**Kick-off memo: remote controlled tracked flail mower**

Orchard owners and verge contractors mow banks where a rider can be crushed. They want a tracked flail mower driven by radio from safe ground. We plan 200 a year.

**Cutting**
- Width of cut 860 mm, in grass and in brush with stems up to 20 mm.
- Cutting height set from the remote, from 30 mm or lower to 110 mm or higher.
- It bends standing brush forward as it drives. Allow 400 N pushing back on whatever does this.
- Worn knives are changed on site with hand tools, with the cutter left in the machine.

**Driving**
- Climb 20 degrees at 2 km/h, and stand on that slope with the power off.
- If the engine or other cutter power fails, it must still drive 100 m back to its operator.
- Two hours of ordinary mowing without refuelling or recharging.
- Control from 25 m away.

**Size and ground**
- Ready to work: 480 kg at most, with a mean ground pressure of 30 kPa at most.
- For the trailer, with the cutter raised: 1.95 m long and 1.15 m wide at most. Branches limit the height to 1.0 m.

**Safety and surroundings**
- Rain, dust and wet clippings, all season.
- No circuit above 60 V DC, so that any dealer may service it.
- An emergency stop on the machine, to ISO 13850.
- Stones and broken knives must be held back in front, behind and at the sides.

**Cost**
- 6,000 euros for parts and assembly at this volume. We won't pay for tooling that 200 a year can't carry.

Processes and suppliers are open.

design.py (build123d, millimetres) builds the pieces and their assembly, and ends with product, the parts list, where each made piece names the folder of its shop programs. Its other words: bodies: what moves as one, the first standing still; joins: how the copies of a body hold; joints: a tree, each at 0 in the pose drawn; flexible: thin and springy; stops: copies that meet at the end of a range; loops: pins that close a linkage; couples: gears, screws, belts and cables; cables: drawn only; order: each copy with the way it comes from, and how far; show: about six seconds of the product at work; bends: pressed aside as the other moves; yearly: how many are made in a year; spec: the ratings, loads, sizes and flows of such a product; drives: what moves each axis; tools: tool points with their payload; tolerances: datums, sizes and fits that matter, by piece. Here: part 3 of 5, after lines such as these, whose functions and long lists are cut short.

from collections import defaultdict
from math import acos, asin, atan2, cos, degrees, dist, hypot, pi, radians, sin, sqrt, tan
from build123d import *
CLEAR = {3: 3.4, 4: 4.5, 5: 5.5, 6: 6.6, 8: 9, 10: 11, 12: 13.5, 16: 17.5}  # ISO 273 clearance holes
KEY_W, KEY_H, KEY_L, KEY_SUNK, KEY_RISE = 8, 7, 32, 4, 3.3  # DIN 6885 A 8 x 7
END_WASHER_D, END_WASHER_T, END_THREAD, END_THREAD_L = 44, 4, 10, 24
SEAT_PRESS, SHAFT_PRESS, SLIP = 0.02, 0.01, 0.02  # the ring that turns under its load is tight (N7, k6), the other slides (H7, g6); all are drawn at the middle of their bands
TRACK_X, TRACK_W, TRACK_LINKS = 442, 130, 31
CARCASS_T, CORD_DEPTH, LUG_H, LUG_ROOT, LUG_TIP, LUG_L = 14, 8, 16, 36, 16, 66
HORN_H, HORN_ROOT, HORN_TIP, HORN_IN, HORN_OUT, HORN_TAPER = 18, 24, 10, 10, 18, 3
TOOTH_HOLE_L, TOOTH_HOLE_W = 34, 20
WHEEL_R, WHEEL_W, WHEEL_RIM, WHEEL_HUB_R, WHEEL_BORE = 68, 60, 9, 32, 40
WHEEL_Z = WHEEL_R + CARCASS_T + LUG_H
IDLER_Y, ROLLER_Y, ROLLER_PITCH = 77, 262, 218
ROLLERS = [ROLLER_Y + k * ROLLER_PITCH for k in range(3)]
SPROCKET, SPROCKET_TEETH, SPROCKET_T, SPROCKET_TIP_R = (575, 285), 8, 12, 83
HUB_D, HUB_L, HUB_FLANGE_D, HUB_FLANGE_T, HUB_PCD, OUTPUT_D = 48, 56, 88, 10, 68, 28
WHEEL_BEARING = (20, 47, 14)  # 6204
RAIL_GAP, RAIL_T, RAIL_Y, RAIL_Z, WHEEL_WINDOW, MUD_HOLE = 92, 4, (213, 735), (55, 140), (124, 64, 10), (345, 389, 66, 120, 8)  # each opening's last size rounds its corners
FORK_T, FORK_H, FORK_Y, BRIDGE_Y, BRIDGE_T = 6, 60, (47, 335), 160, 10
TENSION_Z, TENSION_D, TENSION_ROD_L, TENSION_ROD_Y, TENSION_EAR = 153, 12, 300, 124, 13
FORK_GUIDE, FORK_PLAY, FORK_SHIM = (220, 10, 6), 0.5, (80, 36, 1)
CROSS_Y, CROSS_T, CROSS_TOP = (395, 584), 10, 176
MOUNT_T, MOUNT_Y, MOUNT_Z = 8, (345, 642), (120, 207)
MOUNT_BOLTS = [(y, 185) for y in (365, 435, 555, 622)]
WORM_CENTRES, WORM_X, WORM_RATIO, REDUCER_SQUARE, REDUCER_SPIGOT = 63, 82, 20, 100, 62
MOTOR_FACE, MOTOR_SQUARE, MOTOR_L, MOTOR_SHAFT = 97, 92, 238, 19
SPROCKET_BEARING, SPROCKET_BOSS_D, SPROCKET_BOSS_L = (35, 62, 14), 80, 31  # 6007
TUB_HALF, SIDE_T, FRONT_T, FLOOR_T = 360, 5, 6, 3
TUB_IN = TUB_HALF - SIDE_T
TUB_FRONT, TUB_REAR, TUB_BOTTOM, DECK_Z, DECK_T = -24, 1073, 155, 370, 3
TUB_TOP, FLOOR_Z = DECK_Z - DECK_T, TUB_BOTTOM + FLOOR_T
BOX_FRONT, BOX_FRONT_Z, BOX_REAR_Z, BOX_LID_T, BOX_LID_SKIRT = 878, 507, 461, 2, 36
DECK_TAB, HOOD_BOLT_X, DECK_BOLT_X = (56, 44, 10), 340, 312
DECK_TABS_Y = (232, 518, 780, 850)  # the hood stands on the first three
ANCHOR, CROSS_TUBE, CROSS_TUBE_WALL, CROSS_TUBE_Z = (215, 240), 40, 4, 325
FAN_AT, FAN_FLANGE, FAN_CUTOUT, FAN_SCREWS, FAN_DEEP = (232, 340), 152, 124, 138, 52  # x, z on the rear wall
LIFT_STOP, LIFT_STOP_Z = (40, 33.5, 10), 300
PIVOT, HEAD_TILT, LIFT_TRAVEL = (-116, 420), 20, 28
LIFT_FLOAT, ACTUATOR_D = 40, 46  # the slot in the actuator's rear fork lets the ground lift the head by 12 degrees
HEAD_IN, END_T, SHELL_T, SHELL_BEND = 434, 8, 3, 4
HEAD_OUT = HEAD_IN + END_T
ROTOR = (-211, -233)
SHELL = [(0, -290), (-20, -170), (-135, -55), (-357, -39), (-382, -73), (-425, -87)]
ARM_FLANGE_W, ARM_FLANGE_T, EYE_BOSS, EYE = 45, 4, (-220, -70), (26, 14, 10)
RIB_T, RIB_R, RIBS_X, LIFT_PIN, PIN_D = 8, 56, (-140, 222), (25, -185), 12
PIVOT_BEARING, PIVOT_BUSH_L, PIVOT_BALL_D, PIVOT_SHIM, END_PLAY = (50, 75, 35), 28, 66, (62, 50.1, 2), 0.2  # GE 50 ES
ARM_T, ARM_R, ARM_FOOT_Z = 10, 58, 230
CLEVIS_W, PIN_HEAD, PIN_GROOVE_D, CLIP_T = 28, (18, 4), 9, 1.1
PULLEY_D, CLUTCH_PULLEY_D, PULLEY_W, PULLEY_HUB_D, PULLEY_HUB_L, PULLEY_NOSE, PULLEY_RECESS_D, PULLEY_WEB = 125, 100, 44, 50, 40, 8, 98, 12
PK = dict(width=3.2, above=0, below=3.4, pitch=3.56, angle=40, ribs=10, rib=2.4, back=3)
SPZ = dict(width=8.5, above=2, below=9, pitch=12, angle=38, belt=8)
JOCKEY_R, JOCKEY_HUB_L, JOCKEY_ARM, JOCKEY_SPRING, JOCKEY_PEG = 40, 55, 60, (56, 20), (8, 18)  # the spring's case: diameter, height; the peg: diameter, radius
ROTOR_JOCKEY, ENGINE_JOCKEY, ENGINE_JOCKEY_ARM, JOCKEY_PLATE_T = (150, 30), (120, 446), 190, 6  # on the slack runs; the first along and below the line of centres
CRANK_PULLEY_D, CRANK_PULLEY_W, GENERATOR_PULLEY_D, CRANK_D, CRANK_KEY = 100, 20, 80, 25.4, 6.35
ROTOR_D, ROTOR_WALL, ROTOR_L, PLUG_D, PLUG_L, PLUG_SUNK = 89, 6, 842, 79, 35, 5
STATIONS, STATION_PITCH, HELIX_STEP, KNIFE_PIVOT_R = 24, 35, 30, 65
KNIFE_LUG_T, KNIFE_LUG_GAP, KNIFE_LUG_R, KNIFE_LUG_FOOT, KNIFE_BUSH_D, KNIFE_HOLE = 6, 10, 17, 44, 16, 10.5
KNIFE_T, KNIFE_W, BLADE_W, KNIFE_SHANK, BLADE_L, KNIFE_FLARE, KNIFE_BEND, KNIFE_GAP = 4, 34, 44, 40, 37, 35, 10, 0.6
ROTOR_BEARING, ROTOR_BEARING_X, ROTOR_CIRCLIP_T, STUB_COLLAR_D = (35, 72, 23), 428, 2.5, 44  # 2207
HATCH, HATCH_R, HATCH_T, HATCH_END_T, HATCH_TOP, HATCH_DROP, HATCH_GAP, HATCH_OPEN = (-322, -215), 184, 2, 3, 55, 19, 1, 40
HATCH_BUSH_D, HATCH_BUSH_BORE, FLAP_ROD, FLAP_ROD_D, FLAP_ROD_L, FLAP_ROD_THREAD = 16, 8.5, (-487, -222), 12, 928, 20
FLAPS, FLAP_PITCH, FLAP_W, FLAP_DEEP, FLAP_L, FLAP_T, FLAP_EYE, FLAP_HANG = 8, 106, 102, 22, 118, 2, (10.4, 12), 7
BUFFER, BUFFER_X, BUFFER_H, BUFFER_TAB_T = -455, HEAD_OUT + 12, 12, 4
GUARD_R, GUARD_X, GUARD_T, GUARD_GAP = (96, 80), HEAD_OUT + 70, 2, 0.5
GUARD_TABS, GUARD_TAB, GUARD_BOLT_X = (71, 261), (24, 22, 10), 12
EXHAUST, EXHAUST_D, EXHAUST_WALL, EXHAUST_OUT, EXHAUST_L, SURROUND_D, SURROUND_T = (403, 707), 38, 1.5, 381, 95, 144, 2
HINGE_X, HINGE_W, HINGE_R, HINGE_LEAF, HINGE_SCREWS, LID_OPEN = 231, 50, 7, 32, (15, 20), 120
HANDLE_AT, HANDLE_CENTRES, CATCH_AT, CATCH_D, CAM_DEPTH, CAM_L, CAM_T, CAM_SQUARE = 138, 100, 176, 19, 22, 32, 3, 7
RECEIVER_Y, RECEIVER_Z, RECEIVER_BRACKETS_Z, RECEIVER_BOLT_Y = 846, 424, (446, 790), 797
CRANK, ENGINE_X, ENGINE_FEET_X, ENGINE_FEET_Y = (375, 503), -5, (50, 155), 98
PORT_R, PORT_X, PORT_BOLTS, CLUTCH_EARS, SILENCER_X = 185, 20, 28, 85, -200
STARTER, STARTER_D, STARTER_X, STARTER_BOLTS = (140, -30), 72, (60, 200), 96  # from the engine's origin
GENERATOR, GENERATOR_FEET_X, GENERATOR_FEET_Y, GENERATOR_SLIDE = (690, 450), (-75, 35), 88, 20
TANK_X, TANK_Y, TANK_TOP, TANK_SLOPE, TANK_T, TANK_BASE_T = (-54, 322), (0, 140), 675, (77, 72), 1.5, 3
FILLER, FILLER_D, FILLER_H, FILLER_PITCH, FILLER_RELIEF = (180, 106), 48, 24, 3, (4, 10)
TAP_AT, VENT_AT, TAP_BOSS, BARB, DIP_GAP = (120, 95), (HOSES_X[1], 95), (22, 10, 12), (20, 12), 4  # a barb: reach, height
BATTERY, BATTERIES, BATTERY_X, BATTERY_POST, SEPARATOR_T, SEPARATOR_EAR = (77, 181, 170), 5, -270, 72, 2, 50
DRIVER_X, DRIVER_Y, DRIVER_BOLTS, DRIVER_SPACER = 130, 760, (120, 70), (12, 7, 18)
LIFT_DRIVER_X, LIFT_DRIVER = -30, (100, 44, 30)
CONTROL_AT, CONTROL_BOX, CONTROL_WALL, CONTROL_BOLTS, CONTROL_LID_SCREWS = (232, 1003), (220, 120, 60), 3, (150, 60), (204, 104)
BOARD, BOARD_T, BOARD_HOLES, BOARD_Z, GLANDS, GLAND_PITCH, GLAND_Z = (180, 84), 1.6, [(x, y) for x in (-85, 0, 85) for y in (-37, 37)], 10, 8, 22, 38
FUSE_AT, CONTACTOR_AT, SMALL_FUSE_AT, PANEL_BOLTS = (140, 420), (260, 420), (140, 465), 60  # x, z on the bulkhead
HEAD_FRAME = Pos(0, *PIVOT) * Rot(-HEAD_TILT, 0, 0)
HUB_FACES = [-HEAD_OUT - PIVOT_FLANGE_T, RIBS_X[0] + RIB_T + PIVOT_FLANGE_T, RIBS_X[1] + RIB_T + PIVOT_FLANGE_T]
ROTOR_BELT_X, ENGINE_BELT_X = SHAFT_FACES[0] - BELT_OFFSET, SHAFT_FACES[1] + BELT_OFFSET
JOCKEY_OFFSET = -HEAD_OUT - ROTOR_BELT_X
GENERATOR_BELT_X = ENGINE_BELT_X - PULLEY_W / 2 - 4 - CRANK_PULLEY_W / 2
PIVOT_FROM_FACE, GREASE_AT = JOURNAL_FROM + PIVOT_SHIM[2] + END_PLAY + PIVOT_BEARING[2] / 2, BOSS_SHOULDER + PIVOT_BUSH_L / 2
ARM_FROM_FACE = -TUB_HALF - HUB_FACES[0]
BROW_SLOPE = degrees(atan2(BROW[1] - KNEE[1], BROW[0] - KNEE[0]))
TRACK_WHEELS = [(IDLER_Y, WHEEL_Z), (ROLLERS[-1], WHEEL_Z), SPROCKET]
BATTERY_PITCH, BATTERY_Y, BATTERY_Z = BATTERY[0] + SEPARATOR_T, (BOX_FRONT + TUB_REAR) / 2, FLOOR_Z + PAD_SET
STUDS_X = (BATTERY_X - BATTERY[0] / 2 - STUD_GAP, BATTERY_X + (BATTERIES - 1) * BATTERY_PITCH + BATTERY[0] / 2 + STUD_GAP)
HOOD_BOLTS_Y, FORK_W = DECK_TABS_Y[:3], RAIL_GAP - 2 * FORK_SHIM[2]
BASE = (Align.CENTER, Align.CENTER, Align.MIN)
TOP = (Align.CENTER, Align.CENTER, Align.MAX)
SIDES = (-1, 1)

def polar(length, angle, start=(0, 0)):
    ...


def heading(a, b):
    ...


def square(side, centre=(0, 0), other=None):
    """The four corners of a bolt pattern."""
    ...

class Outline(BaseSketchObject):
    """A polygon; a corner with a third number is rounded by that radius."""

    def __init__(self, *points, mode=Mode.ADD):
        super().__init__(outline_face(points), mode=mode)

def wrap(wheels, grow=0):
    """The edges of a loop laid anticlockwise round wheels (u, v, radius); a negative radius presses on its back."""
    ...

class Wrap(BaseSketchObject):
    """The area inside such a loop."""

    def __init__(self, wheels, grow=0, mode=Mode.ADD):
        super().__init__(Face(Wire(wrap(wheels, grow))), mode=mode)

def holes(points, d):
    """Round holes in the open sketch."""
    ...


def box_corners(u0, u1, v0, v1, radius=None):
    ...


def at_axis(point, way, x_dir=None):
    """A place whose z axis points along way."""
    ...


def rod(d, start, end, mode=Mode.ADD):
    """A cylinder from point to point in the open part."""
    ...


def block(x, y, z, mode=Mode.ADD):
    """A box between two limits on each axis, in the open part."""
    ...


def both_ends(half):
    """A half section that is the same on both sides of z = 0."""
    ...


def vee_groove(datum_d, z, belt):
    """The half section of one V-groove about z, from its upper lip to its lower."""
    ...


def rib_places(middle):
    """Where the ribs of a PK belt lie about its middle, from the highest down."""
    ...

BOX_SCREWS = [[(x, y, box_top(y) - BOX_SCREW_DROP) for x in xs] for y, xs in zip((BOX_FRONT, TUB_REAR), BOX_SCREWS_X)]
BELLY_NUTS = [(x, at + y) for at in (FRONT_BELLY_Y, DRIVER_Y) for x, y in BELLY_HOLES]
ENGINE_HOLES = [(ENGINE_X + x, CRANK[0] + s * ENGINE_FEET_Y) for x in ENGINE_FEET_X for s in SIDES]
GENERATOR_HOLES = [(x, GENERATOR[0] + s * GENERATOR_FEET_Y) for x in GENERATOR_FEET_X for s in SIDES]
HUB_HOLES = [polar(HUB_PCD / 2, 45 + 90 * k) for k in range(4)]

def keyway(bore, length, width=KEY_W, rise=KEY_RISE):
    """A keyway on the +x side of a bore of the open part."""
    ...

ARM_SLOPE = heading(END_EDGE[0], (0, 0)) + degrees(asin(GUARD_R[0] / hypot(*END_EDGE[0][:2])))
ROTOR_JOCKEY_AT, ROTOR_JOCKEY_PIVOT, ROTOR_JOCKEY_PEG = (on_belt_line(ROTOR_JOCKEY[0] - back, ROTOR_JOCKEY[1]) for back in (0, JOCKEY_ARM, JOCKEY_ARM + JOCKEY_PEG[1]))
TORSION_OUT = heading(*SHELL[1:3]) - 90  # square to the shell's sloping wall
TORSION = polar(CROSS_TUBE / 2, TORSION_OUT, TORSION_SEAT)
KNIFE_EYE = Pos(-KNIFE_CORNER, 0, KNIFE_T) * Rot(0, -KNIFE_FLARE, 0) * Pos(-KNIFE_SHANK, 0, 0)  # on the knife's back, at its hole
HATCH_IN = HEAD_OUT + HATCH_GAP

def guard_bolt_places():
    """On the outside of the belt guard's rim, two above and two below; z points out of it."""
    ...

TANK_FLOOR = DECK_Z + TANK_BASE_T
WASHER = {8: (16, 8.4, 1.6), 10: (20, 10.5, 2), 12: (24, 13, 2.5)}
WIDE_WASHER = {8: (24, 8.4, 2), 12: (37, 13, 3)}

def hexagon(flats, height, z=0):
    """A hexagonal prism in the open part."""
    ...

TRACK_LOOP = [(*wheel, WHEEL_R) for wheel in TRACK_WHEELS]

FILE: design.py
SPROCKET_PHASE = (heading(TRACK_WHEELS[1], SPROCKET) + heading(SPROCKET, TRACK_WHEELS[0]) % 360) / 2 - 90


def track_links(phase):
    """One place on the track's inner face for each link, +y inward; phase 0 is a sprocket hole."""
    edges = wrap(TRACK_LOOP, CORD_DEPTH)
    lengths = [edge.length for edge in edges]
    places = []
    for k in range(TRACK_LINKS):
        run, n = (sum(lengths[:4]) + lengths[4] / 2 + (k + phase) * sum(lengths) / TRACK_LINKS) % sum(lengths), 0
        while run > lengths[n]:
            run, n = run - lengths[n], n + 1
        way = edges[n] % (run / lengths[n])
        places.append(Pos(edges[n] @ (run / lengths[n])) * Rot(0, 0, degrees(atan2(way.Y, way.X))) * Pos(0, CORD_DEPTH))
    return places


def make_track_lug(side):
    """It stands under the carcass at y = 0, and narrows from the track's edge to its middle."""
    edge = TRACK_W / 2
    with BuildPart() as part:
        for y, wide, outer, inner in ((3 - CARCASS_T, LUG_ROOT / 2, edge, edge - LUG_L), (-CARCASS_T - LUG_H, LUG_TIP / 2, edge - 5, edge - LUG_L + 10)):
            with BuildSketch(Plane.XZ.offset(-y)):
                Outline((-wide, side * outer), (wide, side * outer), (wide, side * (inner + 22)), (wide / 3, side * inner), (-wide / 3, side * inner), (-wide, side * (inner + 22)))
        loft(ruled=True)
    return part.part


def make_track_horn(side):
    """It stands on the inner face at y = 0, and narrows toward its tip, so that it finds the wheels' groove."""
    with BuildPart() as part:
        for y, wide, outer in ((-2, HORN_ROOT / 2, HORN_OUT), (HORN_H, HORN_TIP / 2, HORN_OUT - HORN_TAPER)):
            with BuildSketch(Plane.XZ.offset(-y)):
                Outline(*box_corners(-wide, wide, *sorted((side * HORN_IN, side * outer))))
        loft(ruled=True)
    return part.part


def make_track():
    lugs, horns = ({s: make(s) for s in SIDES} for make in (make_track_lug, make_track_horn))
    with BuildPart() as part:
        with BuildSketch():
            Wrap(TRACK_LOOP, CARCASS_T)
            Wrap(TRACK_LOOP, mode=Mode.SUBTRACT)
        extrude(amount=TRACK_W / 2, both=True)
        for s, phase in ((1, 0.25), (-1, 0.75)):  # two rows of lugs, half a link apart
            with Locations(*track_links(phase)):
                add(lugs[s])
            with Locations(*track_links(0.5)):
                add(horns[s])
        with BuildSketch():
            with Locations(*track_links(0)):
                Outline(*box_corners(-TOOTH_HOLE_L / 2, TOOTH_HOLE_L / 2, -CARCASS_T - 3, 5))
        extrude(amount=TOOTH_HOLE_W / 2, both=True, mode=Mode.SUBTRACT)
    return part.part


def belt_half(belt, r):
    """Half the width of a rib, that far outside the datum."""
    return belt["width"] / 2 + r * tan(radians(belt["angle"] / 2))


def vee_section():
    top, low = SPZ["above"], SPZ["above"] - SPZ["belt"]
    return [(r, s * belt_half(SPZ, r)) for r, s in ((top, 1), (low, 1), (low, -1), (top, -1))]


def ribbed_section():
    edge, tip, root = PK["ribs"] * PK["pitch"] / 2, belt_half(PK, -PK["rib"]), (PK["pitch"] - PK["width"]) / 2 / tan(radians(PK["angle"] / 2))
    ribs = [p for z in rib_places(0) for p in ((-PK["rib"], z + tip), (-PK["rib"], z - tip), (root, z - PK["pitch"] / 2))]
    return [(PK["back"], -edge), (PK["back"], edge), (root, edge), *ribs]


def make_belt(wheels, section):
    """A belt round pulleys (u, v, datum radius)."""
    with BuildPart() as part:
        for edge in wrap(wheels):
            way = edge % 0
            with BuildSketch(Plane(edge @ 0, x_dir=(way.Y, -way.X, 0), z_dir=-way)):
                Outline(*section)
            sweep(path=edge)
    return part.part


JOCKEY_REACH = -JOCKEY_R - PK["back"]


def make_rotor_belt():
    return make_belt([(0, 0, PULLEY_D / 2), (*ROTOR, PULLEY_D / 2), (*ROTOR_JOCKEY_AT, JOCKEY_REACH)], ribbed_section())


def make_engine_belt():
    return make_belt([(*PIVOT, PULLEY_D / 2), (*ENGINE_JOCKEY, JOCKEY_REACH), (*CRANK, CLUTCH_PULLEY_D / 2)], ribbed_section())


def make_generator_belt():
    return make_belt([(*CRANK, CRANK_PULLEY_D / 2), (*GENERATOR, GENERATOR_PULLEY_D / 2)], vee_section())


def make_jockey_hub():
    """Spring case, arm and stub, at their working angle; the spring pushes the wheel toward -y. A square drive in the lug swings it back."""
    (case, high), (peg, radius) = JOCKEY_SPRING, JOCKEY_PEG
    with BuildPart() as part:
        with BuildSketch(Plane.XY.offset(4)):
            Wrap([(0, 0, 16), (JOCKEY_ARM, 0, case / 2 - 2)])
            Outline(*box_corners(JOCKEY_ARM - 11, JOCKEY_ARM + 11, -46, 0, 5))
            Outline(*box_corners(JOCKEY_ARM - 5, JOCKEY_ARM + 5, -41, -31), mode=Mode.SUBTRACT)
        extrude(amount=high - 6)
        rod(case, (JOCKEY_ARM, 0, 0), (JOCKEY_ARM, 0, high))
        rod(peg, (JOCKEY_ARM + radius, 0, 0), (JOCKEY_ARM + radius, 0, -5))
        rod(22, (0, 0, 4), (0, 0, JOCKEY_HUB_L))
        with Locations((0, 0, JOCKEY_OFFSET)):
            Cylinder(16, 12)
        rod(10, (JOCKEY_ARM, 0, 0), (JOCKEY_ARM, 0, high - 2), Mode.SUBTRACT)
    return part.part


def make_jockey_wheel():
    half = [(16.05, 6.1), (11.1, 6.1), (11.1, 12), (24, 12), (24, PULLEY_W / 2), (JOCKEY_R, PULLEY_W / 2)]
    with BuildPart() as part:
        with BuildSketch(Plane.XZ):
            with Locations((0, JOCKEY_OFFSET)):
                Outline(*both_ends(half))
        revolve(axis=Axis.Z)
    return part.part


HUB_SEAT = TRACK_X + SPROCKET_T / 2 - HUB_L - TUB_IN  # from the reducer's face to the shoulder of its shaft


def make_reducer(side):
    """The origin is the middle of its output flange; the worm lies under the wheel and points forward."""
    x, z = -side * WORM_X, -WORM_CENTRES
    with BuildPart() as part:
        with BuildSketch(Plane.YZ):
            RectangleRounded(REDUCER_SQUARE + 26, REDUCER_SQUARE + 26, 14)
            holes(square(REDUCER_SQUARE), 10)
        extrude(amount=-side * 12)
        rod(REDUCER_SPIGOT, (0, 0, 0), (side * 12, 0, 0))
        rod(92, (0, 0, 0), (x - side * 54, 0, 0))
        with BuildSketch(Plane.YZ.offset(x)):
            Outline(*box_corners(-72, 72, -102, 66, 14))
        extrude(amount=46, both=True)
        for s in SIDES:  # cooling grooves
            for high in (-88, -74, -60):
                block((x + s * 41, x + s * 46), (-56, 56), (high - 3, high + 3), Mode.SUBTRACT)
        rod(72, (x, -MOTOR_FACE, z), (x, 78, z))
        with BuildSketch(Plane((x, -MOTOR_FACE, z), x_dir=(1, 0, 0), z_dir=(0, 1, 0))):
            RectangleRounded(110, 110, 10)
            holes(square(MOTOR_SQUARE), 8)
        extrude(amount=12)
        rod(35.1, (side * 12, 0, 0), (x - side * 40, 0, 0), Mode.SUBTRACT)
        rod(96, (x - 12.1, 0, 0), (x + 12.1, 0, 0), Mode.SUBTRACT)
        rod(30.1, (x, -MOTOR_FACE, z), (x, 60.1, z), Mode.SUBTRACT)
        rod(44.1, (x, 9.9 - MOTOR_FACE, z), (x, 26.1 - MOTOR_FACE, z), Mode.SUBTRACT)
    return part.part


def make_reducer_output():
    tip = HUB_SEAT + HUB_L - 1
    with BuildPart() as part:
        rod(SPROCKET_BEARING[0] + SHAFT_PRESS, (0, 0, -WORM_X - 39), (0, 0, HUB_SEAT))
        rod(95, (0, 0, -WORM_X - 12), (0, 0, -WORM_X + 12))
        rod(OUTPUT_D, (0, 0, HUB_SEAT), (0, 0, tip))
        block((0, OUTPUT_D / 2 + 3), (-KEY_W / 2, KEY_W / 2), (HUB_SEAT + 5, tip - 5))
        rod(END_THREAD, (0, 0, tip), (0, 0, tip - END_THREAD_L), Mode.SUBTRACT)
    return part.part


def make_reducer_worm():
    with BuildPart() as part:
        rod(30, (0, 0, -1), (0, 0, -MOTOR_FACE - 60))
        rod(44, (0, 0, -10), (0, 0, -26))  # thrust bearing
        rod(MOTOR_SHAFT, (0, 0, 0), (0, 0, -42), Mode.SUBTRACT)
        block((0, MOTOR_SHAFT / 2 + 2.8), (-3, 3), (0, -42), Mode.SUBTRACT)
    return part.part


def make_motor_case():
    """From its flange along +z: stator, then brake and encoder under a cover."""
    with BuildPart() as part:
        with BuildSketch():
            RectangleRounded(110, 110, 10)
            holes(square(MOTOR_SQUARE), CLEAR[8])
        extrude(amount=12)
        Cylinder(54, MOTOR_L - 62, align=BASE)
        Cylinder(50, MOTOR_L, align=BASE)
        block((-22, 22), (45, 70), (MOTOR_L - 110, MOTOR_L - 66))  # socket
        rod(20.1, (0, 0, 0), (0, 0, MOTOR_L - 20), Mode.SUBTRACT)
        rod(61, (0, 0, 29.9), (0, 0, 150.1), Mode.SUBTRACT)
    return part.part


def make_motor_rotor():
    with BuildPart() as part:
        Cylinder(10, MOTOR_L - 21, align=BASE)
        rod(60, (0, 0, 30), (0, 0, 150))
        Cylinder(MOTOR_SHAFT / 2, 40, align=TOP)
        block((0, MOTOR_SHAFT / 2 + 2.5), (-3, 3), (-5, -37))
    return part.part


def clevis(z, way, free=0):
    """A fork with its pin at z, open toward way, in the open part; a slot lets the pin run that far toward its tip."""
    tip, bore = z + way * free, PIN_D + 0.1
    block((-CLEVIS_W / 2, CLEVIS_W / 2), (-13, 13), (tip, z - way * 34))
    rod(26, (-CLEVIS_W / 2, 0, tip), (CLEVIS_W / 2, 0, tip))
    block((-RIB_T / 2 - 0.3, RIB_T / 2 + 0.3), (-14, 14), (tip + way * 14, z - way * 26), Mode.SUBTRACT)
    for end in {z, tip}:
        rod(bore, (-CLEVIS_W, 0, end), (CLEVIS_W, 0, end), Mode.SUBTRACT)
    if free:
        block((-CLEVIS_W, CLEVIS_W), (-bore / 2, bore / 2), (z, tip), Mode.SUBTRACT)


def make_actuator_case():
    with BuildPart() as part:
        with BuildSketch(Plane.XY.offset(26)):
            SlotCenterPoint((28, 0), (0, 0), 66)
        extrude(amount=36)
        rod(ACTUATOR_D, (0, 0, 30), (0, 0, 245))
        rod(58, (56, 0, 60), (56, 0, 170))
        rod(28.1, (0, 0, 40), (0, 0, 245), Mode.SUBTRACT)
        clevis(0, -1, LIFT_FLOAT)
    return part.part


def make_actuator_rod():
    with BuildPart() as part:
        rod(28, (0, 0, -226), (0, 0, -26))
        clevis(0, 1)
    return part.part


def make_pivot_bush():
    """The spherical bearing's outer ring, with its grease hole."""
    with BuildPart() as part:
        Cylinder(PIVOT_BEARING[1] / 2, PIVOT_BUSH_L)
        chamfer(part.edges().filter_by(GeomType.CIRCLE), 1)
        Sphere(PIVOT_BALL_D / 2 + 0.04, mode=Mode.SUBTRACT)
        rod(4, (0, 0, 0), (0, PIVOT_BEARING[1], 0), Mode.SUBTRACT)
    return part.part


def make_pivot_ball():
    with BuildPart() as part:
        Sphere(PIVOT_BALL_D / 2)
        Cylinder(PIVOT_BALL_D, PIVOT_BEARING[2], mode=Mode.INTERSECT)
        Cylinder(PIVOT_BEARING[0] / 2, PIVOT_BEARING[2], mode=Mode.SUBTRACT)
    return part.part


GREASE_RISE, GREASE_REACH = 11, 108


def make_grease_fitting():
    """A tee with a nipple, and a pipe along +x to the hose's ferrule."""
    with BuildPart() as part:
        Cylinder(4, 7, align=TOP)
        hexagon(13, 18)
        rod(6.5, (0, 0, 18), (0, 0, 26))
        for d, start, end in ((8, 0, 66), (16, 40, 52), (17, 66, GREASE_REACH)):
            rod(d, (start, 0, GREASE_RISE), (end, 0, GREASE_RISE))
    return part.part


def make_bearing_cap():
    with BuildPart() as part:
        Cylinder(ROTOR_BEARING[1] / 2 + 0.15, 3.5, align=TOP)
        Cone(ROTOR_BEARING[1] / 2 + 3, ROTOR_BEARING[1] / 2 - 4, 12, align=BASE)
        rod(58, (0, 0, -4), (0, 0, 9), Mode.SUBTRACT)
    return part.part


def make_buffer():
    with BuildPart() as part:
        Cylinder(11.5, BUFFER_H, align=BASE)
        Cylinder(3, 14, align=TOP)
    return part.part


PORTS = [(s * PORT_R * sqrt(0.5), PORT_R * sqrt(0.5)) for s in SIDES]

PORT_HOLES = [(y + s * PORT_BOLTS, z) for y, z in PORTS for s in SIDES]
CRANK_SHOULDER, CRANK_TIP = -7, GENERATOR_BELT_X - CRANK_PULLEY_W / 2 + 1 - ENGINE_X
ENGINE_FOOT_T, STARTER_FLANGE_T = 15, 8
STARTER_HOLES = [(STARTER[0], STARTER[1] + s * STARTER_BOLTS / 2) for s in SIDES]


def make_engine():
    """A 90 degree V-twin. The origin is the crank's axis on the output face."""
    foot = DECK_Z - CRANK[1]
    with BuildPart() as part:
        rod(210, (0, 0, 0), (200, 0, 0))
        block((10, 190), (-76, 76), (foot, 0))
        block((30, 175), (-ENGINE_FEET_Y - 16, ENGINE_FEET_Y + 16), (foot, foot + ENGINE_FOOT_T))
        for s in SIDES:
            with Locations(Rot(s * 45, 0, 0)):
                block((PORT_X + 15, PORT_X + 105), (-40, 40), (80, 150))
                for r in range(108, 150, 11):  # fins
                    block((PORT_X, PORT_X + 120), (-54, 54), (r, r + 4))
                block((PORT_X, PORT_X + 120), (-52, 52), (150, 216))
                block((PORT_X + 12, PORT_X + 108), (-40, 40), (216, 236))
        with BuildSketch(Plane.YZ.offset(200)):  # fan cowl
            Outline((-70, -122, 50), (70, -122, 50), (185, 110, 40), (110, 200, 30), (-110, 200, 30), (-185, 110, 40))
        extrude(amount=85)
        rod(190, (285, 0, 0), (302, 0, 0))
        block((140, 200), (-150, 150), (90, 170))
        with BuildSketch(Plane.XY.offset(200)):  # air cleaner
            Outline(*box_corners(130, 280, -95, 95, 30))
        extrude(amount=80)
        with BuildSketch(Plane.YZ.offset(STARTER_X[1])):  # the starter's seat
            with Locations(STARTER):
                SlotCenterToCenter(STARTER_BOLTS, 26, rotation=90)
                Rectangle(STARTER_D, 40)
        extrude(amount=14)
        rod(70, (110, -95, -30), (110, -165, -30))  # oil filter
        block((155, 195), (-135, -80), (-63, -23))  # fuel pump
        block((215, 265), (70, 130), (-95, -50))  # harness socket
        rod(35.1, (0, 0, 0), (280, 0, 0), Mode.SUBTRACT)
        rod(151, (39.9, 0, 0), (160.1, 0, 0), Mode.SUBTRACT)
        for x, y in ENGINE_HOLES:
            rod(CLEAR[10], (x - ENGINE_X, y - CRANK[0], foot), (x - ENGINE_X, y - CRANK[0], foot + ENGINE_FOOT_T), Mode.SUBTRACT)
        for x, points in ((PORT_X, PORT_HOLES), (0, [(s * CLUTCH_EARS, 0) for s in SIDES]), (STARTER_X[1], STARTER_HOLES)):
            for y, z in points:
                rod(8, (x, y, z), (x + 16, y, z), Mode.SUBTRACT)
        for y, z in PORTS:
            rod(26, (PORT_X, y, z), (PORT_X + 30, y, z), Mode.SUBTRACT)
    return part.part


def make_starter():
    with BuildPart() as part:
        rod(STARTER_D, (STARTER_X[0], *STARTER), (STARTER_X[1], *STARTER))
        with BuildSketch(Plane.YZ.offset(STARTER_X[1])):
            with Locations(STARTER):
                SlotCenterToCenter(STARTER_BOLTS, 26, rotation=90)
            holes(STARTER_HOLES, CLEAR[8])
        extrude(amount=-STARTER_FLANGE_T)
    return part.part


def make_crankshaft():
    with BuildPart() as part:
        rod(35, (CRANK_SHOULDER, 0, 0), (279, 0, 0))
        rod(150, (40, 0, 0), (160, 0, 0))
        rod(CRANK_D, (CRANK_TIP, 0, 0), (CRANK_SHOULDER, 0, 0))
        block((CRANK_TIP + 2, CRANK_SHOULDER - 10), (0, CRANK_D / 2 + 2.7), (-CRANK_KEY / 2, CRANK_KEY / 2))
        rod(END_THREAD, (CRANK_TIP, 0, 0), (CRANK_TIP + END_THREAD_L, 0, 0), Mode.SUBTRACT)
    return part.part


def make_clutch_coil():
    """Along +z from the engine's face."""
    with BuildPart() as part:
        with BuildSketch():
            SlotCenterToCenter(2 * CLUTCH_EARS, 26)
            holes([(s * CLUTCH_EARS, 0) for s in SIDES], CLEAR[8])
        extrude(amount=5)
        Cylinder(66, 32, align=BASE)
        Cylinder(22.05, 32, align=BASE, mode=Mode.SUBTRACT)
    return part.part


def make_clutch_pulley():
    middle, rim, bore = ENGINE_X - ENGINE_BELT_X, CLUTCH_PULLEY_D / 2, CRANK_D / 2
    end = middle + PULLEY_W / 2
    with BuildPart() as part:
        with BuildSketch(Plane.XZ):
            Outline((bore, end + 4), (22, end + 4), (22, end), (rim, end), *[p for z in rib_places(middle) for p in vee_groove(CLUTCH_PULLEY_D, z, PK)],
                    (rim, end - PULLEY_W - 4), (70, end - PULLEY_W - 4), (70, 32.4), (22, 32.4), (22, -CRANK_SHOULDER), (bore, -CRANK_SHOULDER))
        revolve(axis=Axis.Z)
        keyway(CRANK_D, end + 4, CRANK_KEY, 3)
    return part.part


def spz_rim(datum_d):
    rim, half = datum_d / 2 + SPZ["above"], CRANK_PULLEY_W / 2
    return [(rim, half), *vee_groove(datum_d, 0, SPZ), (rim, -half)]


def make_crank_pulley():
    with BuildPart() as part:
        with BuildSketch(Plane.XZ):
            with Locations((0, CRANK_PULLEY_W / 2)):
                Outline((CRANK_D / 2, CRANK_PULLEY_W / 2), *spz_rim(CRANK_PULLEY_D), (CRANK_D / 2, -CRANK_PULLEY_W / 2))
        revolve(axis=Axis.Z)
        keyway(CRANK_D, CRANK_PULLEY_W, CRANK_KEY, 3)
    return part.part


GENERATOR_FOOT_T = 10


def make_generator():
    foot, (first, last) = DECK_Z - GENERATOR[1], GENERATOR_FEET_X
    with BuildPart() as part:
        rod(124, (first - 30, 0, 0), (last + 30, 0, 0))
        rod(130, (first + 20, 0, 0), (last - 20, 0, 0))
        block((first - 14, last + 14), (-GENERATOR_FEET_Y - 22, GENERATOR_FEET_Y + 22), (foot, foot + GENERATOR_FOOT_T))
        block((first, last), (-35, 35), (foot, -40))
        block((last + 30, last + 55), (-40, 40), (-30, 30))  # regulator with its terminals
        rod(20.1, (first - 30, 0, 0), (last + 20, 0, 0), Mode.SUBTRACT)
        rod(81, (first - 0.1, 0, 0), (last + 0.1, 0, 0), Mode.SUBTRACT)
        with BuildSketch(Plane.XY.offset(foot)):  # it slides back to tighten its belt
            with Locations(*[(x, y - GENERATOR[0]) for x, y in GENERATOR_HOLES]):
                SlotCenterToCenter(GENERATOR_SLIDE, CLEAR[8], rotation=90)
        extrude(amount=GENERATOR_FOOT_T, mode=Mode.SUBTRACT)
    return part.part


def make_generator_rotor():
    """Along +z from the middle of its pulley."""
    first, last = (x - GENERATOR_BELT_X for x in GENERATOR_FEET_X)
    with BuildPart() as part:
        with BuildSketch(Plane.XZ):
            Outline((0, last + 19), (10, last + 19), (10, last), (40, last), (40, first), (10, first), (10, CRANK_PULLEY_W / 2), *spz_rim(GENERATOR_PULLEY_D), (0, -CRANK_PULLEY_W / 2))
        revolve(axis=Axis.Z)
    return part.part


def make_silencer():
    """Drawn from the engine's origin."""
    x, outlet = SILENCER_X - ENGINE_X, (EXHAUST[0] - CRANK[0], EXHAUST[1] - CRANK[1])
    with BuildPart() as part:
        with BuildSketch(Plane.XZ):
            with Locations((x, 170)):
                SlotOverall(150, 100, rotation=90)
        extrude(amount=160, both=True)
        for y, z in PORTS:
            rod(32, (x, y, z), (PORT_X, y, z))
        with BuildSketch(Plane.YZ.offset(PORT_X)):
            with Locations(*PORTS):
                SlotCenterToCenter(2 * PORT_BOLTS, 36)
            holes(PORT_HOLES, CLEAR[8])
        extrude(amount=-8)
        rod(EXHAUST_D - 8, (x, *outlet), (x - 115, *outlet))
        rod(EXHAUST_D - 11, (x, *outlet), (x - 115, *outlet), Mode.SUBTRACT)
        y, z = PORTS[0]
        block((x + 60, PORT_X - 10), (y - 42, y - 41), (z - 35, z + 25))  # the guard toward the tank, and its arms
        for at in (x + 60, x + 130):
            block((at, at + 15), (y - 42, y), (z + 14, z + 15))
        with BuildSketch(Plane.XZ):
            with Locations((x, 170)):
                SlotOverall(146, 96, rotation=90)
        extrude(amount=158, both=True, mode=Mode.SUBTRACT)
        for y, z in PORTS:
            rod(26, (x, y, z), (PORT_X, y, z), Mode.SUBTRACT)
    return part.part


def make_fuel_cap():
    with BuildPart() as part:
        rod(FILLER_D + 12, (0, 0, -13), (0, 0, 8))
        with PolarLocations(FILLER_D / 2 + 6, 8):
            Cylinder(3, 16)
        rod(FILLER_D, (0, 0, -13), (0, 0, 0), Mode.SUBTRACT)
    return part.part


def make_tank_fitting(tap):
    """The tap has a lever, and a dip tube down to the middle of the floor; the roll-over valve's barb points forward."""
    reach, high = BARB
    with BuildPart() as part:
        Cylinder(TAP_BOSS[1] / 2, 10, align=TOP)
        hexagon(17, 20)
        rod(7 if tap else 4, (0, 0, high), (0, reach if tap else -reach, high))
        if tap:
            Cylinder(4, TANK_TOP + TAP_BOSS[2] - TANK_FLOOR - DIP_GAP, align=TOP)
            block((-2, 2), (-10, 14), (20, 28))
    return part.part


def make_battery():
    with BuildPart() as part:
        Box(*BATTERY, align=BASE)
        fillet(part.edges(), 4)
        with Locations(*[(0, s * BATTERY_POST, BATTERY[2]) for s in SIDES]):
            Cylinder(7, 8, align=BASE)
    return part.part


DRIVER_H = 48


def make_motor_driver():
    with BuildPart() as part:
        Box(DRIVER_BOLTS[0] + 24, DRIVER_BOLTS[1] + 24, DRIVER_H - 10, align=BASE)
        with Locations((0, 0, DRIVER_H - 10)):
            with GridLocations(0, 9, 1, 6):
                Box(DRIVER_BOLTS[0] + 24, 3, 10, align=BASE)
            with GridLocations(0, DRIVER_BOLTS[1] + 6, 1, 2):  # terminal covers
                Box(110, 14, 10, align=BASE)
        with Locations(*square(DRIVER_BOLTS[0], other=DRIVER_BOLTS[1])):
            Cylinder(3, 12, align=BASE, mode=Mode.SUBTRACT)
    return part.part


def make_lift_driver():
    with BuildPart() as part:
        Box(*LIFT_DRIVER, align=BASE)
        fillet(part.edges().filter_by(Axis.Z), 5)
        with Locations(*[(s * PANEL_BOLTS / 2, 0) for s in SIDES]):
            Cylinder(3, 12, align=BASE, mode=Mode.SUBTRACT)
    return part.part


FAN_FLANGE_T = 3


def make_fan():
    """Its flange lies on the wall at z = 0, with the louvre outside; the filter mat and the impeller aren't drawn"""
    side = FAN_CUTOUT - 1
    with BuildPart() as part:
        with BuildSketch():
            RectangleRounded(FAN_FLANGE, FAN_FLANGE, 6)
            holes(square(FAN_SCREWS), CLEAR[5])
        extrude(amount=FAN_FLANGE_T)
        with BuildSketch():
            RectangleRounded(side, side, 6)
        extrude(amount=-FAN_DEEP)
        rod(side - 7, (0, 0, -3), (0, 0, 3 - FAN_DEEP), Mode.SUBTRACT)
        with GridLocations(0, 11, 1, 9):
            Box(side - 16, 6, 3 * FAN_DEEP, mode=Mode.SUBTRACT)
        rod(44, (0, 0, -10), (0, 0, -FAN_DEEP))  # motor
    return part.part


def make_panel_unit(high, round_body):
    """A fuse holder or contactor on its foot, with two studs on top."""
    with BuildPart() as part:
        Box(PANEL_BOLTS + 20, 44, 14, align=BASE)
        Cylinder(22, high, align=BASE) if round_body else Box(PANEL_BOLTS + 10, 32, high, align=BASE)
        with Locations(*[(s * 13, 0, high) for s in SIDES]):
            Cylinder(5, 10, align=BASE)
        with Locations(*[(s * PANEL_BOLTS / 2, 0) for s in SIDES]):
            Cylinder(3, 12, align=BASE, mode=Mode.SUBTRACT)
    return part.part


FUSE_H, CONTACTOR_H = 32, 58
SWITCH_D, SWITCH_BUSH_L, SWITCH_BODY_L, SPINDLE_D, SPINDLE_L = 22, 16, 41, 10, 30


def make_switch_body(rotary):
    """What lies behind the wall; the bush of the knob or button screws into it."""
    with BuildPart() as part:
        Cylinder(30, SWITCH_BODY_L, align=BASE) if rotary else Box(30, 44, SWITCH_BODY_L, align=BASE)
        Cylinder(SWITCH_D / 2, SWITCH_BUSH_L, align=BASE, mode=Mode.SUBTRACT)
        if rotary:
            Cylinder(SPINDLE_D / 2 + 0.05, SPINDLE_L - SIDE_T, align=BASE, mode=Mode.SUBTRACT)
    return part.part


def make_isolator_bezel():
    with BuildPart() as part:
        Cone(29, 25, 8, align=BASE)
        Cylinder(SWITCH_D / 2, SWITCH_BUSH_L, align=TOP)
        Cylinder(SPINDLE_D / 2 + 0.05, 2 * SWITCH_BUSH_L, mode=Mode.SUBTRACT)
    return part.part


def make_isolator_knob():
    with BuildPart() as part:
        rod(18, (0, 0, 8.1), (0, 0, 20))
        with PolarLocations(0, 3, 30):
            block((0, 22), (-3.5, 3.5), (8.1, 20))
        rod(SPINDLE_D, (0, 0, -SPINDLE_L), (0, 0, 10))
    return part.part


def make_stop_button():
    with BuildPart() as part:
        Cylinder(15, 16, align=BASE)
        with Locations((0, 0, 16)):
            Cylinder(20, 14, align=BASE)
        fillet(part.edges().sort_by(Axis.Z)[-1], 8)
        Cylinder(SWITCH_D / 2, SWITCH_BUSH_L, align=TOP)
    return part.part


def make_breather():
    with BuildPart() as part:
        hexagon(24, 9)
        Cylinder(9, 15, align=BASE)
        Cylinder(8, 12, align=TOP)
    return part.part


GLANDS_X = [(k - (GLANDS - 1) / 2) * GLAND_PITCH for k in range(GLANDS)]
CONTROL_LID_T = 8


def make_control_box():
    length, width, high = CONTROL_BOX
    with BuildPart() as part:
        with BuildSketch():
            RectangleRounded(length, width, 6)
        extrude(amount=high)
        block((CONTROL_WALL - length / 2, length / 2 - CONTROL_WALL), (CONTROL_WALL - width / 2, width / 2 - CONTROL_WALL), (CONTROL_WALL, high), Mode.SUBTRACT)
        lid, feet = (square(u, other=v) for u, v in (CONTROL_LID_SCREWS, CONTROL_BOLTS))
        for points, d, top, hole in ((lid, 12, high, (4, high - 14, high)), (BOARD_HOLES, 7, BOARD_Z, (3, 2, BOARD_Z)), (feet, 12, 8, (6, 0, 7.5))):
            for x, y in points:
                rod(d, (x, y, 0), (x, y, top))
                rod(hole[0], (x, y, hole[1]), (x, y, hole[2]), Mode.SUBTRACT)
        for x in GLANDS_X:
            rod(16.3, (x, -width / 2, GLAND_Z), (x, CONTROL_WALL - width / 2, GLAND_Z), Mode.SUBTRACT)
    return part.part


def make_control_lid():
    with BuildPart() as part:
        with BuildSketch():
            RectangleRounded(*CONTROL_BOX[:2], 6)
            holes(square(CONTROL_LID_SCREWS[0], other=CONTROL_LID_SCREWS[1]), CLEAR[4])
        extrude(amount=CONTROL_LID_T)
        block((15 - CONTROL_BOX[0] / 2, CONTROL_BOX[0] / 2 - 15), (15 - CONTROL_BOX[1] / 2, CONTROL_BOX[1] / 2 - 15), (0, CONTROL_LID_T - CONTROL_WALL), Mode.SUBTRACT)
    return part.part


RECEIVER_THREADS = [(s * 12, z - RECEIVER_Z) for z in RECEIVER_BRACKETS_Z for s in SIDES]


def make_receiver():
    """Its outer face is at x = 0; the aerial stands in the upper part."""
    with BuildPart() as part:
        for length, width, top in ((34, 54, 400), (26, 36, 426)):
            with BuildSketch():
                with Locations((17, 0)):
                    RectangleRounded(length, width, 4)
            extrude(amount=top)
        for z, tip in ((70, 29), (204, 33), (338, 33)):  # case screws
            rod(9, (6, 26, z), (6, tip, z))
        for y, z in RECEIVER_THREADS:
            rod(6, (0, y, z), (12, y, z), Mode.SUBTRACT)
    return part.part


def make_work_lamp():
    with BuildPart() as part:
        with BuildSketch():
            RectangleRounded(84, 36, 8)
        extrude(amount=28)
        Cylinder(3, 12, align=BASE, mode=Mode.SUBTRACT)
    return part.part


def make_hinge_leaf(fixed):
    """The pin lies along x. The fixed leaf has the outer knuckles, and noses that stop the lid."""
    s, knuckle = 1 if fixed else -1, HINGE_W / 4
    stop = 180 + BROW_SLOPE - LID_OPEN
    with BuildPart() as part:
        block((-HINGE_W / 2, HINGE_W / 2), (s * (HINGE_R + 0.5), s * HINGE_LEAF), (-HINGE_R, -1))
        for x0, x1 in ((-HINGE_W / 2, -knuckle - 0.1), (knuckle + 0.1, HINGE_W / 2)) if fixed else ((-knuckle, knuckle),):
            with BuildSketch(Plane.YZ.offset(x0)):
                Circle(HINGE_R - 0.5)
                Outline((0, 0), (s * 9, -1), (s * 9, -HINGE_R), (s * 2, 1 - HINGE_R))
                if fixed:
                    Outline(polar(1, stop + 90), (11, -1), (10, 6), polar(10, stop, polar(1, stop + 90)))
            extrude(amount=x1 - x0)
        rod(6, (-HINGE_W / 2, 0, 0), (HINGE_W / 2, 0, 0)) if fixed else rod(6.1, (-knuckle, 0, 0), (knuckle, 0, 0), Mode.SUBTRACT)
        for k in SIDES:
            rod(CLEAR[5], (k * HINGE_SCREWS[0], s * HINGE_SCREWS[1], -HINGE_R), (k * HINGE_SCREWS[0], s * HINGE_SCREWS[1], 0), Mode.SUBTRACT)
    return part.part


def make_handle():
    half = HANDLE_CENTRES / 2
    with BuildPart() as part:
        with BuildSketch(Plane.XZ):
            Outline((-half - 12, 0), (10 - half, 0), (18 - half, 26, 8), (half - 18, 26, 8), (half - 10, 0), (half + 12, 0), (half - 4, 38, 14), (4 - half, 38, 14))
        extrude(amount=10, both=True)
        with Locations(*[(s * half, 0) for s in SIDES]):
            Cylinder(3, 12, align=BASE, mode=Mode.SUBTRACT)
    return part.part


def make_catch_housing():
    with BuildPart() as part:
        Cone(18, 16, 10, align=BASE)
        Cylinder(CATCH_D / 2, CAM_DEPTH - 0.2, align=TOP)
        Cylinder(6.05, 2 * CAM_DEPTH, mode=Mode.SUBTRACT)
        rod(22.1, (0, 0, 3), (0, 0, 10), Mode.SUBTRACT)
    return part.part


def make_catch_barrel():
    with BuildPart() as part:
        rod(22, (0, 0, 3.1), (0, 0, 11))
        rod(12, (0, 0, -CAM_DEPTH), (0, 0, 4))
        block((-CAM_SQUARE / 2, CAM_SQUARE / 2), (-CAM_SQUARE / 2, CAM_SQUARE / 2), (-CAM_DEPTH, 0.2 - CAM_DEPTH - CAM_T))
        block((-1, 1), (-7, 7), (8, 11), Mode.SUBTRACT)
        rod(5, (0, 0, -CAM_DEPTH - CAM_T), (0, 0, 10 - CAM_DEPTH), Mode.SUBTRACT)
    return part.part


def make_star_knob():
    with BuildPart() as part:
        with BuildSketch(Plane.XY.offset(8)):
            Circle(18)
            holes([polar(21, 60 * k) for k in range(6)], 13)
        extrude(amount=10)
        Cylinder(8, 8, align=BASE)
        Cylinder(3, 10, align=TOP)
    return part.part


# ---------------------------------------------------------------- where each copy sits, and in what order it goes in
PLACES, BODIES, JOINS, JOINTS, COUPLES = defaultdict(list), defaultdict(list, chassis=[]), [], [], []
X, Y, Z = Vector(1, 0, 0), Vector(0, 1, 0), Vector(0, 0, 1)


class Stage:
    """The product, or a sub-assembly of it: places are given in its frame."""

    def __init__(self, name=None, frame=Location(), body="chassis"):
        self.name, self.frame, self.body, self.steps = name, frame, body, []

    def turned(self, way):
        return [round(v, 5) for v in (self.frame * Pos(way)).position - self.frame.position]

    def copy(self, piece, at=Location(), body=None, **joins):
        PLACES[piece].append(self.frame * at)
        name = f"{piece}-{len(PLACES[piece])}"
        BODIES[body or self.body].append(name)
        JOINS.extend([name, other, kind] for kind, others in joins.items() for other in others)
        return name

    def step(self, names, way=None, travel=60, **more):
        self.steps.append({"put": names, **({"from": self.turned(way), "travel": travel} if way is not None else {}), **more})

    def put(self, piece, at=Location(), way=None, travel=60, body=None, **joins):
        self.step([name := self.copy(piece, at, body, **joins)], way, travel)
        return name

    def fit(self, piece, points, way, travel=40, body=None, **joins):
        """Screws, nuts and washers: one at each point, its z axis along way, put on from that side."""
        self.step(names := [self.copy(piece, at_axis(p, way), body, **joins) for p in points], Vector(way), travel)
        return names

    def bolt(self, bolt, points, way, grip=None, nut=None, washer=None, travel=40, body=None):
        """Bolts into a face that looks along way; with a nut, through that much grip."""
        points, way = [Vector(p) for p in points], Vector(way)
        if washer:
            self.fit(washer[0], points, way, 12, body)
        names = self.fit(bolt, [p + way * (washer[1] if washer else 0) for p in points], way, travel, body)
        if nut:
            self.fit(nut, [p - way * grip for p in points], -way, 22, body)
        return names

    def add(self, group, way=None, travel=60, **more):
        self.steps.append({"group": group.name, "steps": group.steps})
        self.step(["@" + group.name], way, travel, **more)

    def hinge(self, name, on, at, axis=X, **more):
        JOINTS.append({"name": name, "type": "hinge", "on": on, "moves": name, "at": list((self.frame * Pos(at)).position), "axis": self.turned(axis), **more})
        return name

    def bearing(self, kind, point, way, bodies, travel=40, shaft=(), housing=()):
        """Both rings together, from the side that way points to; one is pressed, on the shaft or into the housing."""
        at = at_axis(point, way)
        rings = [self.copy(f"{kind} inner ring", at, bodies[0], press=shaft), self.copy(f"{kind} outer ring", at, bodies[1], press=housing)]
        self.step(rings, Vector(way), travel)


def across(x, points):
    return [(x, *p) for p in points]


def level(z, points):
    return [(*p, z) for p in points]


def side_plate_at(side, inner, t):
    """For a flat piece drawn from x = 0 to t, whose inner face is that far from the middle."""
    return Pos(inner if side > 0 else -inner - t, 0, 0)


def flipped(side, x, y=0, z=0):
    """For a piece that is turned round to serve the right side."""
    return Pos(side * x, y, z) * Rot(0, 0, 90 - side * 90)


M8_WASHER, M10_WASHER, M12_WASHER = (("Washer M%d" % d, WASHER[d][2]) for d in (8, 10, 12))
END_WASHER = ("End washer", END_WASHER_T)
SIDE_NAMES = {-1: "right", 1: "left"}
BOSS_FACES = [(HUB_FACES[0], 1), (HUB_FACES[2], -1)]  # each pivot's flange face, and the way that its hub points


def weld_chassis():
    tub = Stage("chassis weldment")
    floor = tub.put("Floor")
    walls = [tub.put("Side plate", side_plate_at(s, TUB_IN, SIDE_T), X * s, weld=[floor]) for s in SIDES]
    front = tub.put("Front plate", Pos(0, TUB_FRONT + FRONT_T, 0), -Y, weld=[floor, *walls])
    bulkhead = tub.put("Bulkhead", Pos(0, BOX_FRONT + FLOOR_T, 0), Z, 360, weld=[floor, *walls])
    tub.put("Cross tube", Pos(0, TUB_FRONT + FRONT_T + CROSS_TUBE / 2, CROSS_TUBE_Z), Z, 100, weld=[front, *walls])
    anchor = Stage("anchor")
    tube = anchor.put("Cross tube", Pos(0, ANCHOR[0], CROSS_TUBE_Z), weld=walls)
    anchor.put("Anchor lug", Pos(RIBS_X[0], *ANCHOR), -X, TUB_IN, weld=[tube])
    tub.add(anchor, Z, 200)
    tub.fit("Clinch nut M6", level(FLOOR_Z, BELLY_NUTS), Z, 10, press=[floor])
    for points, way, wall in zip(BOX_SCREWS, (Y, -Y), (bulkhead, floor)):
        tub.fit("Clinch nut M6", [Vector(p) + way * FLOOR_T for p in points], way, 10, press=[wall])
    for s, wall in zip(SIDES, walls):
        tub.step([tub.copy("Deck tab", flipped(s, TUB_IN, y, TUB_TOP - DECK_TAB[2]), weld=[wall]) for y in DECK_TABS_Y], Z, 160)
        tub.fit("Sprocket boss", [(s * TUB_HALF, *SPROCKET)], X * s, weld=[wall])
    tub.step([tub.copy("Lift stop", Pos(x + RIB_T / 2, TUB_FRONT, LIFT_STOP_Z), weld=[front]) for x in RIBS_X], -Y, 30)
    tub.fit("Weld nut M8", [(x, BATTERY_Y, FLOOR_Z) for x in STUDS_X], Z, 15, weld=[floor])
    bosses = []
    for face, way in BOSS_FACES:
        arm = tub.put("Pivot arm", Pos(face + way * (ARM_FROM_FACE + ARM_T / 2) - ARM_T / 2, *PIVOT), -Y, weld=[front])
        bosses.append(tub.put("Pivot boss", at_axis((face + way * (PIVOT_FROM_FACE + GREASE_AT), *PIVOT), -X * way, Z), -X * way, weld=[arm]))
    for (face, way), boss in zip(BOSS_FACES, bosses):
        at = at_axis((face + way * PIVOT_FROM_FACE, *PIVOT), X)
        tub.step([tub.copy("Pivot bush", at, press=[boss]), tub.copy("Pivot ball", at, "head")], -X * way, 70)
    return tub, floor, bulkhead


def build_wheel(name, x, y, in_fork):
    unit, bore = Stage(name + " unit", Pos(x, y, WHEEL_Z)), WHEEL_W / 2 - WHEEL_BEARING[2]
    wheel = unit.put("Track wheel", at_axis((0, 0, 0), X), body=unit.hinge(name, "chassis", (0, 0, 0)))
    unit.put("Fork axle" if in_fork else "Wheel axle", at_axis((0, 0, 0), X), X, 90)
    for s in SIDES:
        unit.bearing("Wheel bearing", X * (s * bore), X * s, ("chassis", name), housing=[wheel])
        unit.fit("Short spacer" if in_fork else "Long spacer", [X * (s * WHEEL_W / 2)], X * s, 20)
    return unit, wheel


def build_track_beam(side):
    label, x, rail = SIDE_NAMES[side], side * TRACK_X, RAIL_GAP / 2
    beam, fork, wheels = Stage(label + " track beam"), Stage(label + " fork"), {}
    mount = beam.put("Beam mount", side_plate_at(side, TUB_HALF, MOUNT_T))
    plates = [beam.put("Cross plate", flipped(side, TRACK_X, y + CROSS_T / 2), X * side, weld=[mount]) for y in CROSS_Y]
    channel = beam.put("Track beam", Pos(x, 0, 0), -Z, 90, weld=plates)
    for s in SIDES:
        beam.put("Fork guide", Pos(x, RAIL_Y[0], WHEEL_Z - FORK_H / 2 - FORK_PLAY) * side_plate_at(s, rail - FORK_GUIDE[2], FORK_GUIDE[2]), -Z, 20, weld=[channel])
    bridge = fork.put("Fork bridge", Pos(x, BRIDGE_Y + BRIDGE_T / 2, 0))
    for s in SIDES:
        fork.put("Fork plate", Pos(x, 0, WHEEL_Z) * side_plate_at(s, FORK_W / 2 - FORK_T, FORK_T), X * s, weld=[bridge])
    beam.add(fork, -Y, 220)
    for k, y in enumerate(ROLLERS):
        unit, wheels[f"{label} roller {k + 1}"] = build_wheel(f"{label} roller {k + 1}", x, y, k == 0)
        beam.add(unit, -Z, 130)
    for s in SIDES:
        beam.put("Fork shim", Pos(x, ROLLER_Y, WHEEL_Z) * side_plate_at(s, FORK_W / 2, FORK_SHIM[2]), -Y, 80)
        beam.bolt("Axle bolt M12x25, thread lock", [(x + s * (rail + RAIL_T), y, WHEEL_Z) for y in ROLLERS], X * s, washer=M12_WASHER, travel=28)
    faces = [(BRIDGE_Y + BRIDGE_T, 1), (CROSS_Y[0], -1), (BRIDGE_Y, -1), (CROSS_Y[0] + CROSS_T, 1)]
    for y, way in faces[:2]:  # the inner nuts are held in place while the rod is run through them
        beam.put("Nut M12", at_axis((x, y, TENSION_Z), Y * way), Z, 50)
    beam.put("Tension rod", at_axis((x, TENSION_ROD_Y, TENSION_Z), -Y), -Y, TENSION_ROD_L + 10)
    for y, way in faces[2:]:
        beam.fit("Nut M12", [(x, y, TENSION_Z)], Y * way, 40)
    unit, wheels[label + " idler"] = build_wheel(label + " idler", x, IDLER_Y, True)
    beam.add(unit, -Y, 110)
    for s in SIDES:
        beam.bolt("Axle bolt M12x25, thread lock", [(x + s * FORK_W / 2, IDLER_Y, WHEEL_Z)], X * s, washer=("Wide washer M12", WIDE_WASHER[12][2]))
    return beam, wheels


def fit_gearmotor(main, side):
    label = SIDE_NAMES[side]
    unit, face = Stage(label + " gearmotor", Pos(side * TUB_IN, *SPROCKET)), Vector(-side * WORM_X, -MOTOR_FACE, -WORM_CENTRES)
    sprocket, motor = unit.hinge(label + " sprocket", "chassis", (0, 0, 0)), unit.hinge(label + " motor", "chassis", face, Y)
    output = unit.copy("Reducer output", at_axis((0, 0, 0), X * side, (0, *polar(1, SPROCKET_PHASE))), sprocket)
    unit.step([unit.copy(label.title() + " worm reducer"), output, worm := unit.copy("Reducer worm", at_axis(face, -Y), motor)])
    unit.step([unit.copy("Track motor", at_axis(face, -Y)), unit.copy("Track motor rotor", at_axis(face, -Y), motor)], -Y)
    unit.bolt("Motor screw M8x25, thread lock", [face + Vector(u, -12, v) for u, v in square(MOTOR_SQUARE)], -Y, travel=30)
    main.add(unit, path=[[-side * 135, 0, 0], [0, 30, 0], [0, 0, 360]])
    main.bolt("Bolt M10x16, thread lock", across(side * TUB_HALF, square(REDUCER_SQUARE, SPROCKET)), X * side)
    main.bearing("Sprocket bearing", (side * (TUB_HALF + SPROCKET_BOSS_L - SPROCKET_BEARING[2]), *SPROCKET), X * side, (sprocket, "chassis"), 80, shaft=[output])
    COUPLES.append({"follows": motor, "drive": sprocket, "ratio": WORM_RATIO, "between": [worm, output], "unit": True})


def fit_track(main, side):
    label, x = SIDE_NAMES[side], side * TRACK_X
    beam, wheels = build_track_beam(side)
    main.add(beam, X * side, 120)
    main.bolt("Bolt M12x30", across(side * (TUB_HALF + MOUNT_T), MOUNT_BOLTS), X * side, MOUNT_T + SIDE_T, "Lock nut M12")
    fit_gearmotor(main, side)
    body, hub_at = label + " sprocket", at_axis((side * (TUB_IN + HUB_SEAT), *SPROCKET), X * side, (0, *polar(1, SPROCKET_PHASE)))
    main.put("Sprocket hub", hub_at, X * side, 70, body)
    sprocket = main.put("Sprocket", hub_at * Pos(0, 0, HUB_L - SPROCKET_T), X * side, 30, body)
    main.bolt("Bolt M8x20, thread lock", [(hub_at * Pos(*p, HUB_L)).position for p in HUB_HOLES], X * side, body=body)
    main.bolt("End bolt M10x25, thread lock", [(x + side * SPROCKET_T / 2, *SPROCKET)], X * side, washer=END_WASHER, body=body)
    main.step([track := main.copy("Rubber track", at_axis((x, 0, 0), X))], in_place="wound")  # it is endless, and is worked on with the fork drawn back
    COUPLES.extend({"follows": name, "drive": body, "between": [wheel, sprocket], "belt": track} for name, wheel in wheels.items())


def build_rotor():
    rotor = Stage("rotor with knives", HEAD_FRAME * at_axis((0, *ROTOR), X), "rotor")
    tube = rotor.put("Rotor tube", Pos(0, 0, -ROTOR_L / 2))
    stubs = [rotor.put(piece, at_axis(Z * (s * ROTOR_L / 2), Z * s), Z * s, weld=[tube]) for s, piece in zip(SIDES, ("Drive stub", "Idle stub"))]
    # Two helices half a turn apart. The seats are turned once all is welded. Balancing to G16 follows, by small weights that differ from rotor to rotor and aren't drawn
    stations = [((k - (STATIONS - 1) / 2) * STATION_PITCH, HELIX_STEP / 2 + 180 * (k % 2) + HELIX_STEP * (k // 2)) for k in range(STATIONS)]
    for z, angle in stations:  # each pair is welded on a gauge as long as its bush
        lugs = [rotor.copy("Knife lug", Rot(0, 0, angle) * Pos(0, 0, z + low), weld=[tube]) for low in (-KNIFE_LUG_GAP / 2 - KNIFE_LUG_T, KNIFE_LUG_GAP / 2)]
        rotor.step(lugs, Vector(*polar(1, angle)), 30)
    for k, (z, angle) in enumerate(stations):
        eye, inward = Vector(*polar(KNIFE_PIVOT_R, angle), z), Z * (-1 if z > 0 else 1)  # every bolt draws out toward the middle
        pair = Stage(f"knife set {k + 1}", rotor.frame * Pos(eye) * Rot(0, 0, angle), rotor.hinge(f"knives {k + 1}", "rotor", eye, Z, slack=True))
        pair.put("Knife bush", Pos(0, 0, -KNIFE_LUG_GAP / 2), body="rotor")
        for s in SIDES:
            pair.put("Y-knife", Rot(90 + s * 90, 0, 0) * Pos(0, 0, -KNIFE_GAP / 2) * KNIFE_EYE.inverse(), Z * s, 15)
        rotor.add(pair, Vector(*polar(1, angle)), 50)
        grip = KNIFE_LUG_GAP + 2 * KNIFE_LUG_T
        rotor.bolt("Knife bolt M10x35", [eye + inward * (grip / 2)], inward, grip, "Lock nut M10", travel=37)
    return rotor, stubs


def weld_head():
    head = Stage("head weldment", HEAD_FRAME, "head")
    shell = head.put("Head shell")
    slope = heading(SHELL[3], SHELL[2])
    head.put("Shredding bar", Pos(0, *polar(-80, slope, SHELL[2])) * Rot(slope, 0, 0) * Pos(0, 0, -SHELL_T), -Z, weld=[shell])
    tube = head.put("Torsion tube", Pos(0, *TORSION) * Rot(TORSION_OUT, 0, 0), (Y + Z).normalized(), weld=[shell])
    plates = [head.put(SIDE_NAMES[s].title() + " end plate", side_plate_at(s, HEAD_IN, END_T), X * s, weld=[shell, tube]) for s in SIDES]
    for x in RIBS_X:
        head.put("Head rib", Pos(x, 0, 0), (Y + Z).normalized(), weld=[shell, tube])
    head.put("Arm flange", Pos(-HEAD_IN, *polar(GUARD_R[0], ARM_SLOPE + 90)) * Rot(ARM_SLOPE, 0, 0), X, weld=plates[:1])
    head.put("Eye boss", at_axis((-HEAD_OUT, *EYE_BOSS), -X), -X, weld=plates[:1])
    for place in guard_bolt_places():
        out = (place * Pos(Z)).position - place.position
        head.put("Guard tab", at_axis(place.position + X * GUARD_BOLT_X - out * (GUARD_T + GUARD_TAB[2]), out, -X), -X, weld=plates[:1])
    for s, plate in zip(SIDES, plates):
        head.put("Buffer tab", flipped(s, HEAD_OUT, BUFFER, HATCH[1] - HATCH_DROP - BUFFER_H - BUFFER_TAB_T / 2), X * s, weld=[plate])
    return head

def build_hatch(head):
    hatch = Stage("hatch with flaps", HEAD_FRAME, head.hinge("hatch", "head", (0, *HATCH), -X, range=[0, HATCH_OPEN], holds_by="hand"))
    skin = hatch.put("Hatch skin", Pos(0, *HATCH))
    for s in SIDES:
        hatch.put("Hatch end", Pos(0, *HATCH) * side_plate_at(s, HATCH_IN, HATCH_END_T), X * s, weld=[skin])
    hatch.put("Flap rod", Pos(0, *FLAP_ROD), X, FLAP_ROD_L + 10)
    rod_step = hatch.steps.pop()
    for k in range(FLAPS):
        at = Vector((k - (FLAPS - 1) / 2) * FLAP_PITCH, *FLAP_ROD)
        hatch.put("Flap", Pos(at) * Rot(HEAD_TILT + FLAP_HANG, 0, 0) * Pos(0, -0.5, 0), -Z, 60, hatch.hinge(f"flap {k + 1}", "hatch", at, slack=True))
    hatch.step([hatch.copy("Washer M12", at_axis(((k - FLAPS / 2) * FLAP_PITCH - M12_WASHER[1] / 2, *FLAP_ROD), X)) for k in range(1, FLAPS)], -Z, 130)
    hatch.step([hatch.copy("Flap sleeve", at_axis((s * (HATCH_IN - 0.5), *FLAP_ROD), -X * s)) for s in SIDES], -Z, 130)
    hatch.steps.append(rod_step)
    for s in SIDES:
        hatch.fit("Washer M12", [(s * (HATCH_IN + HATCH_END_T), *FLAP_ROD)], X * s, 25)
        hatch.fit("Lock nut M12", [(s * (HATCH_IN + HATCH_END_T + M12_WASHER[1]), *FLAP_ROD)], X * s, 25)
    return hatch
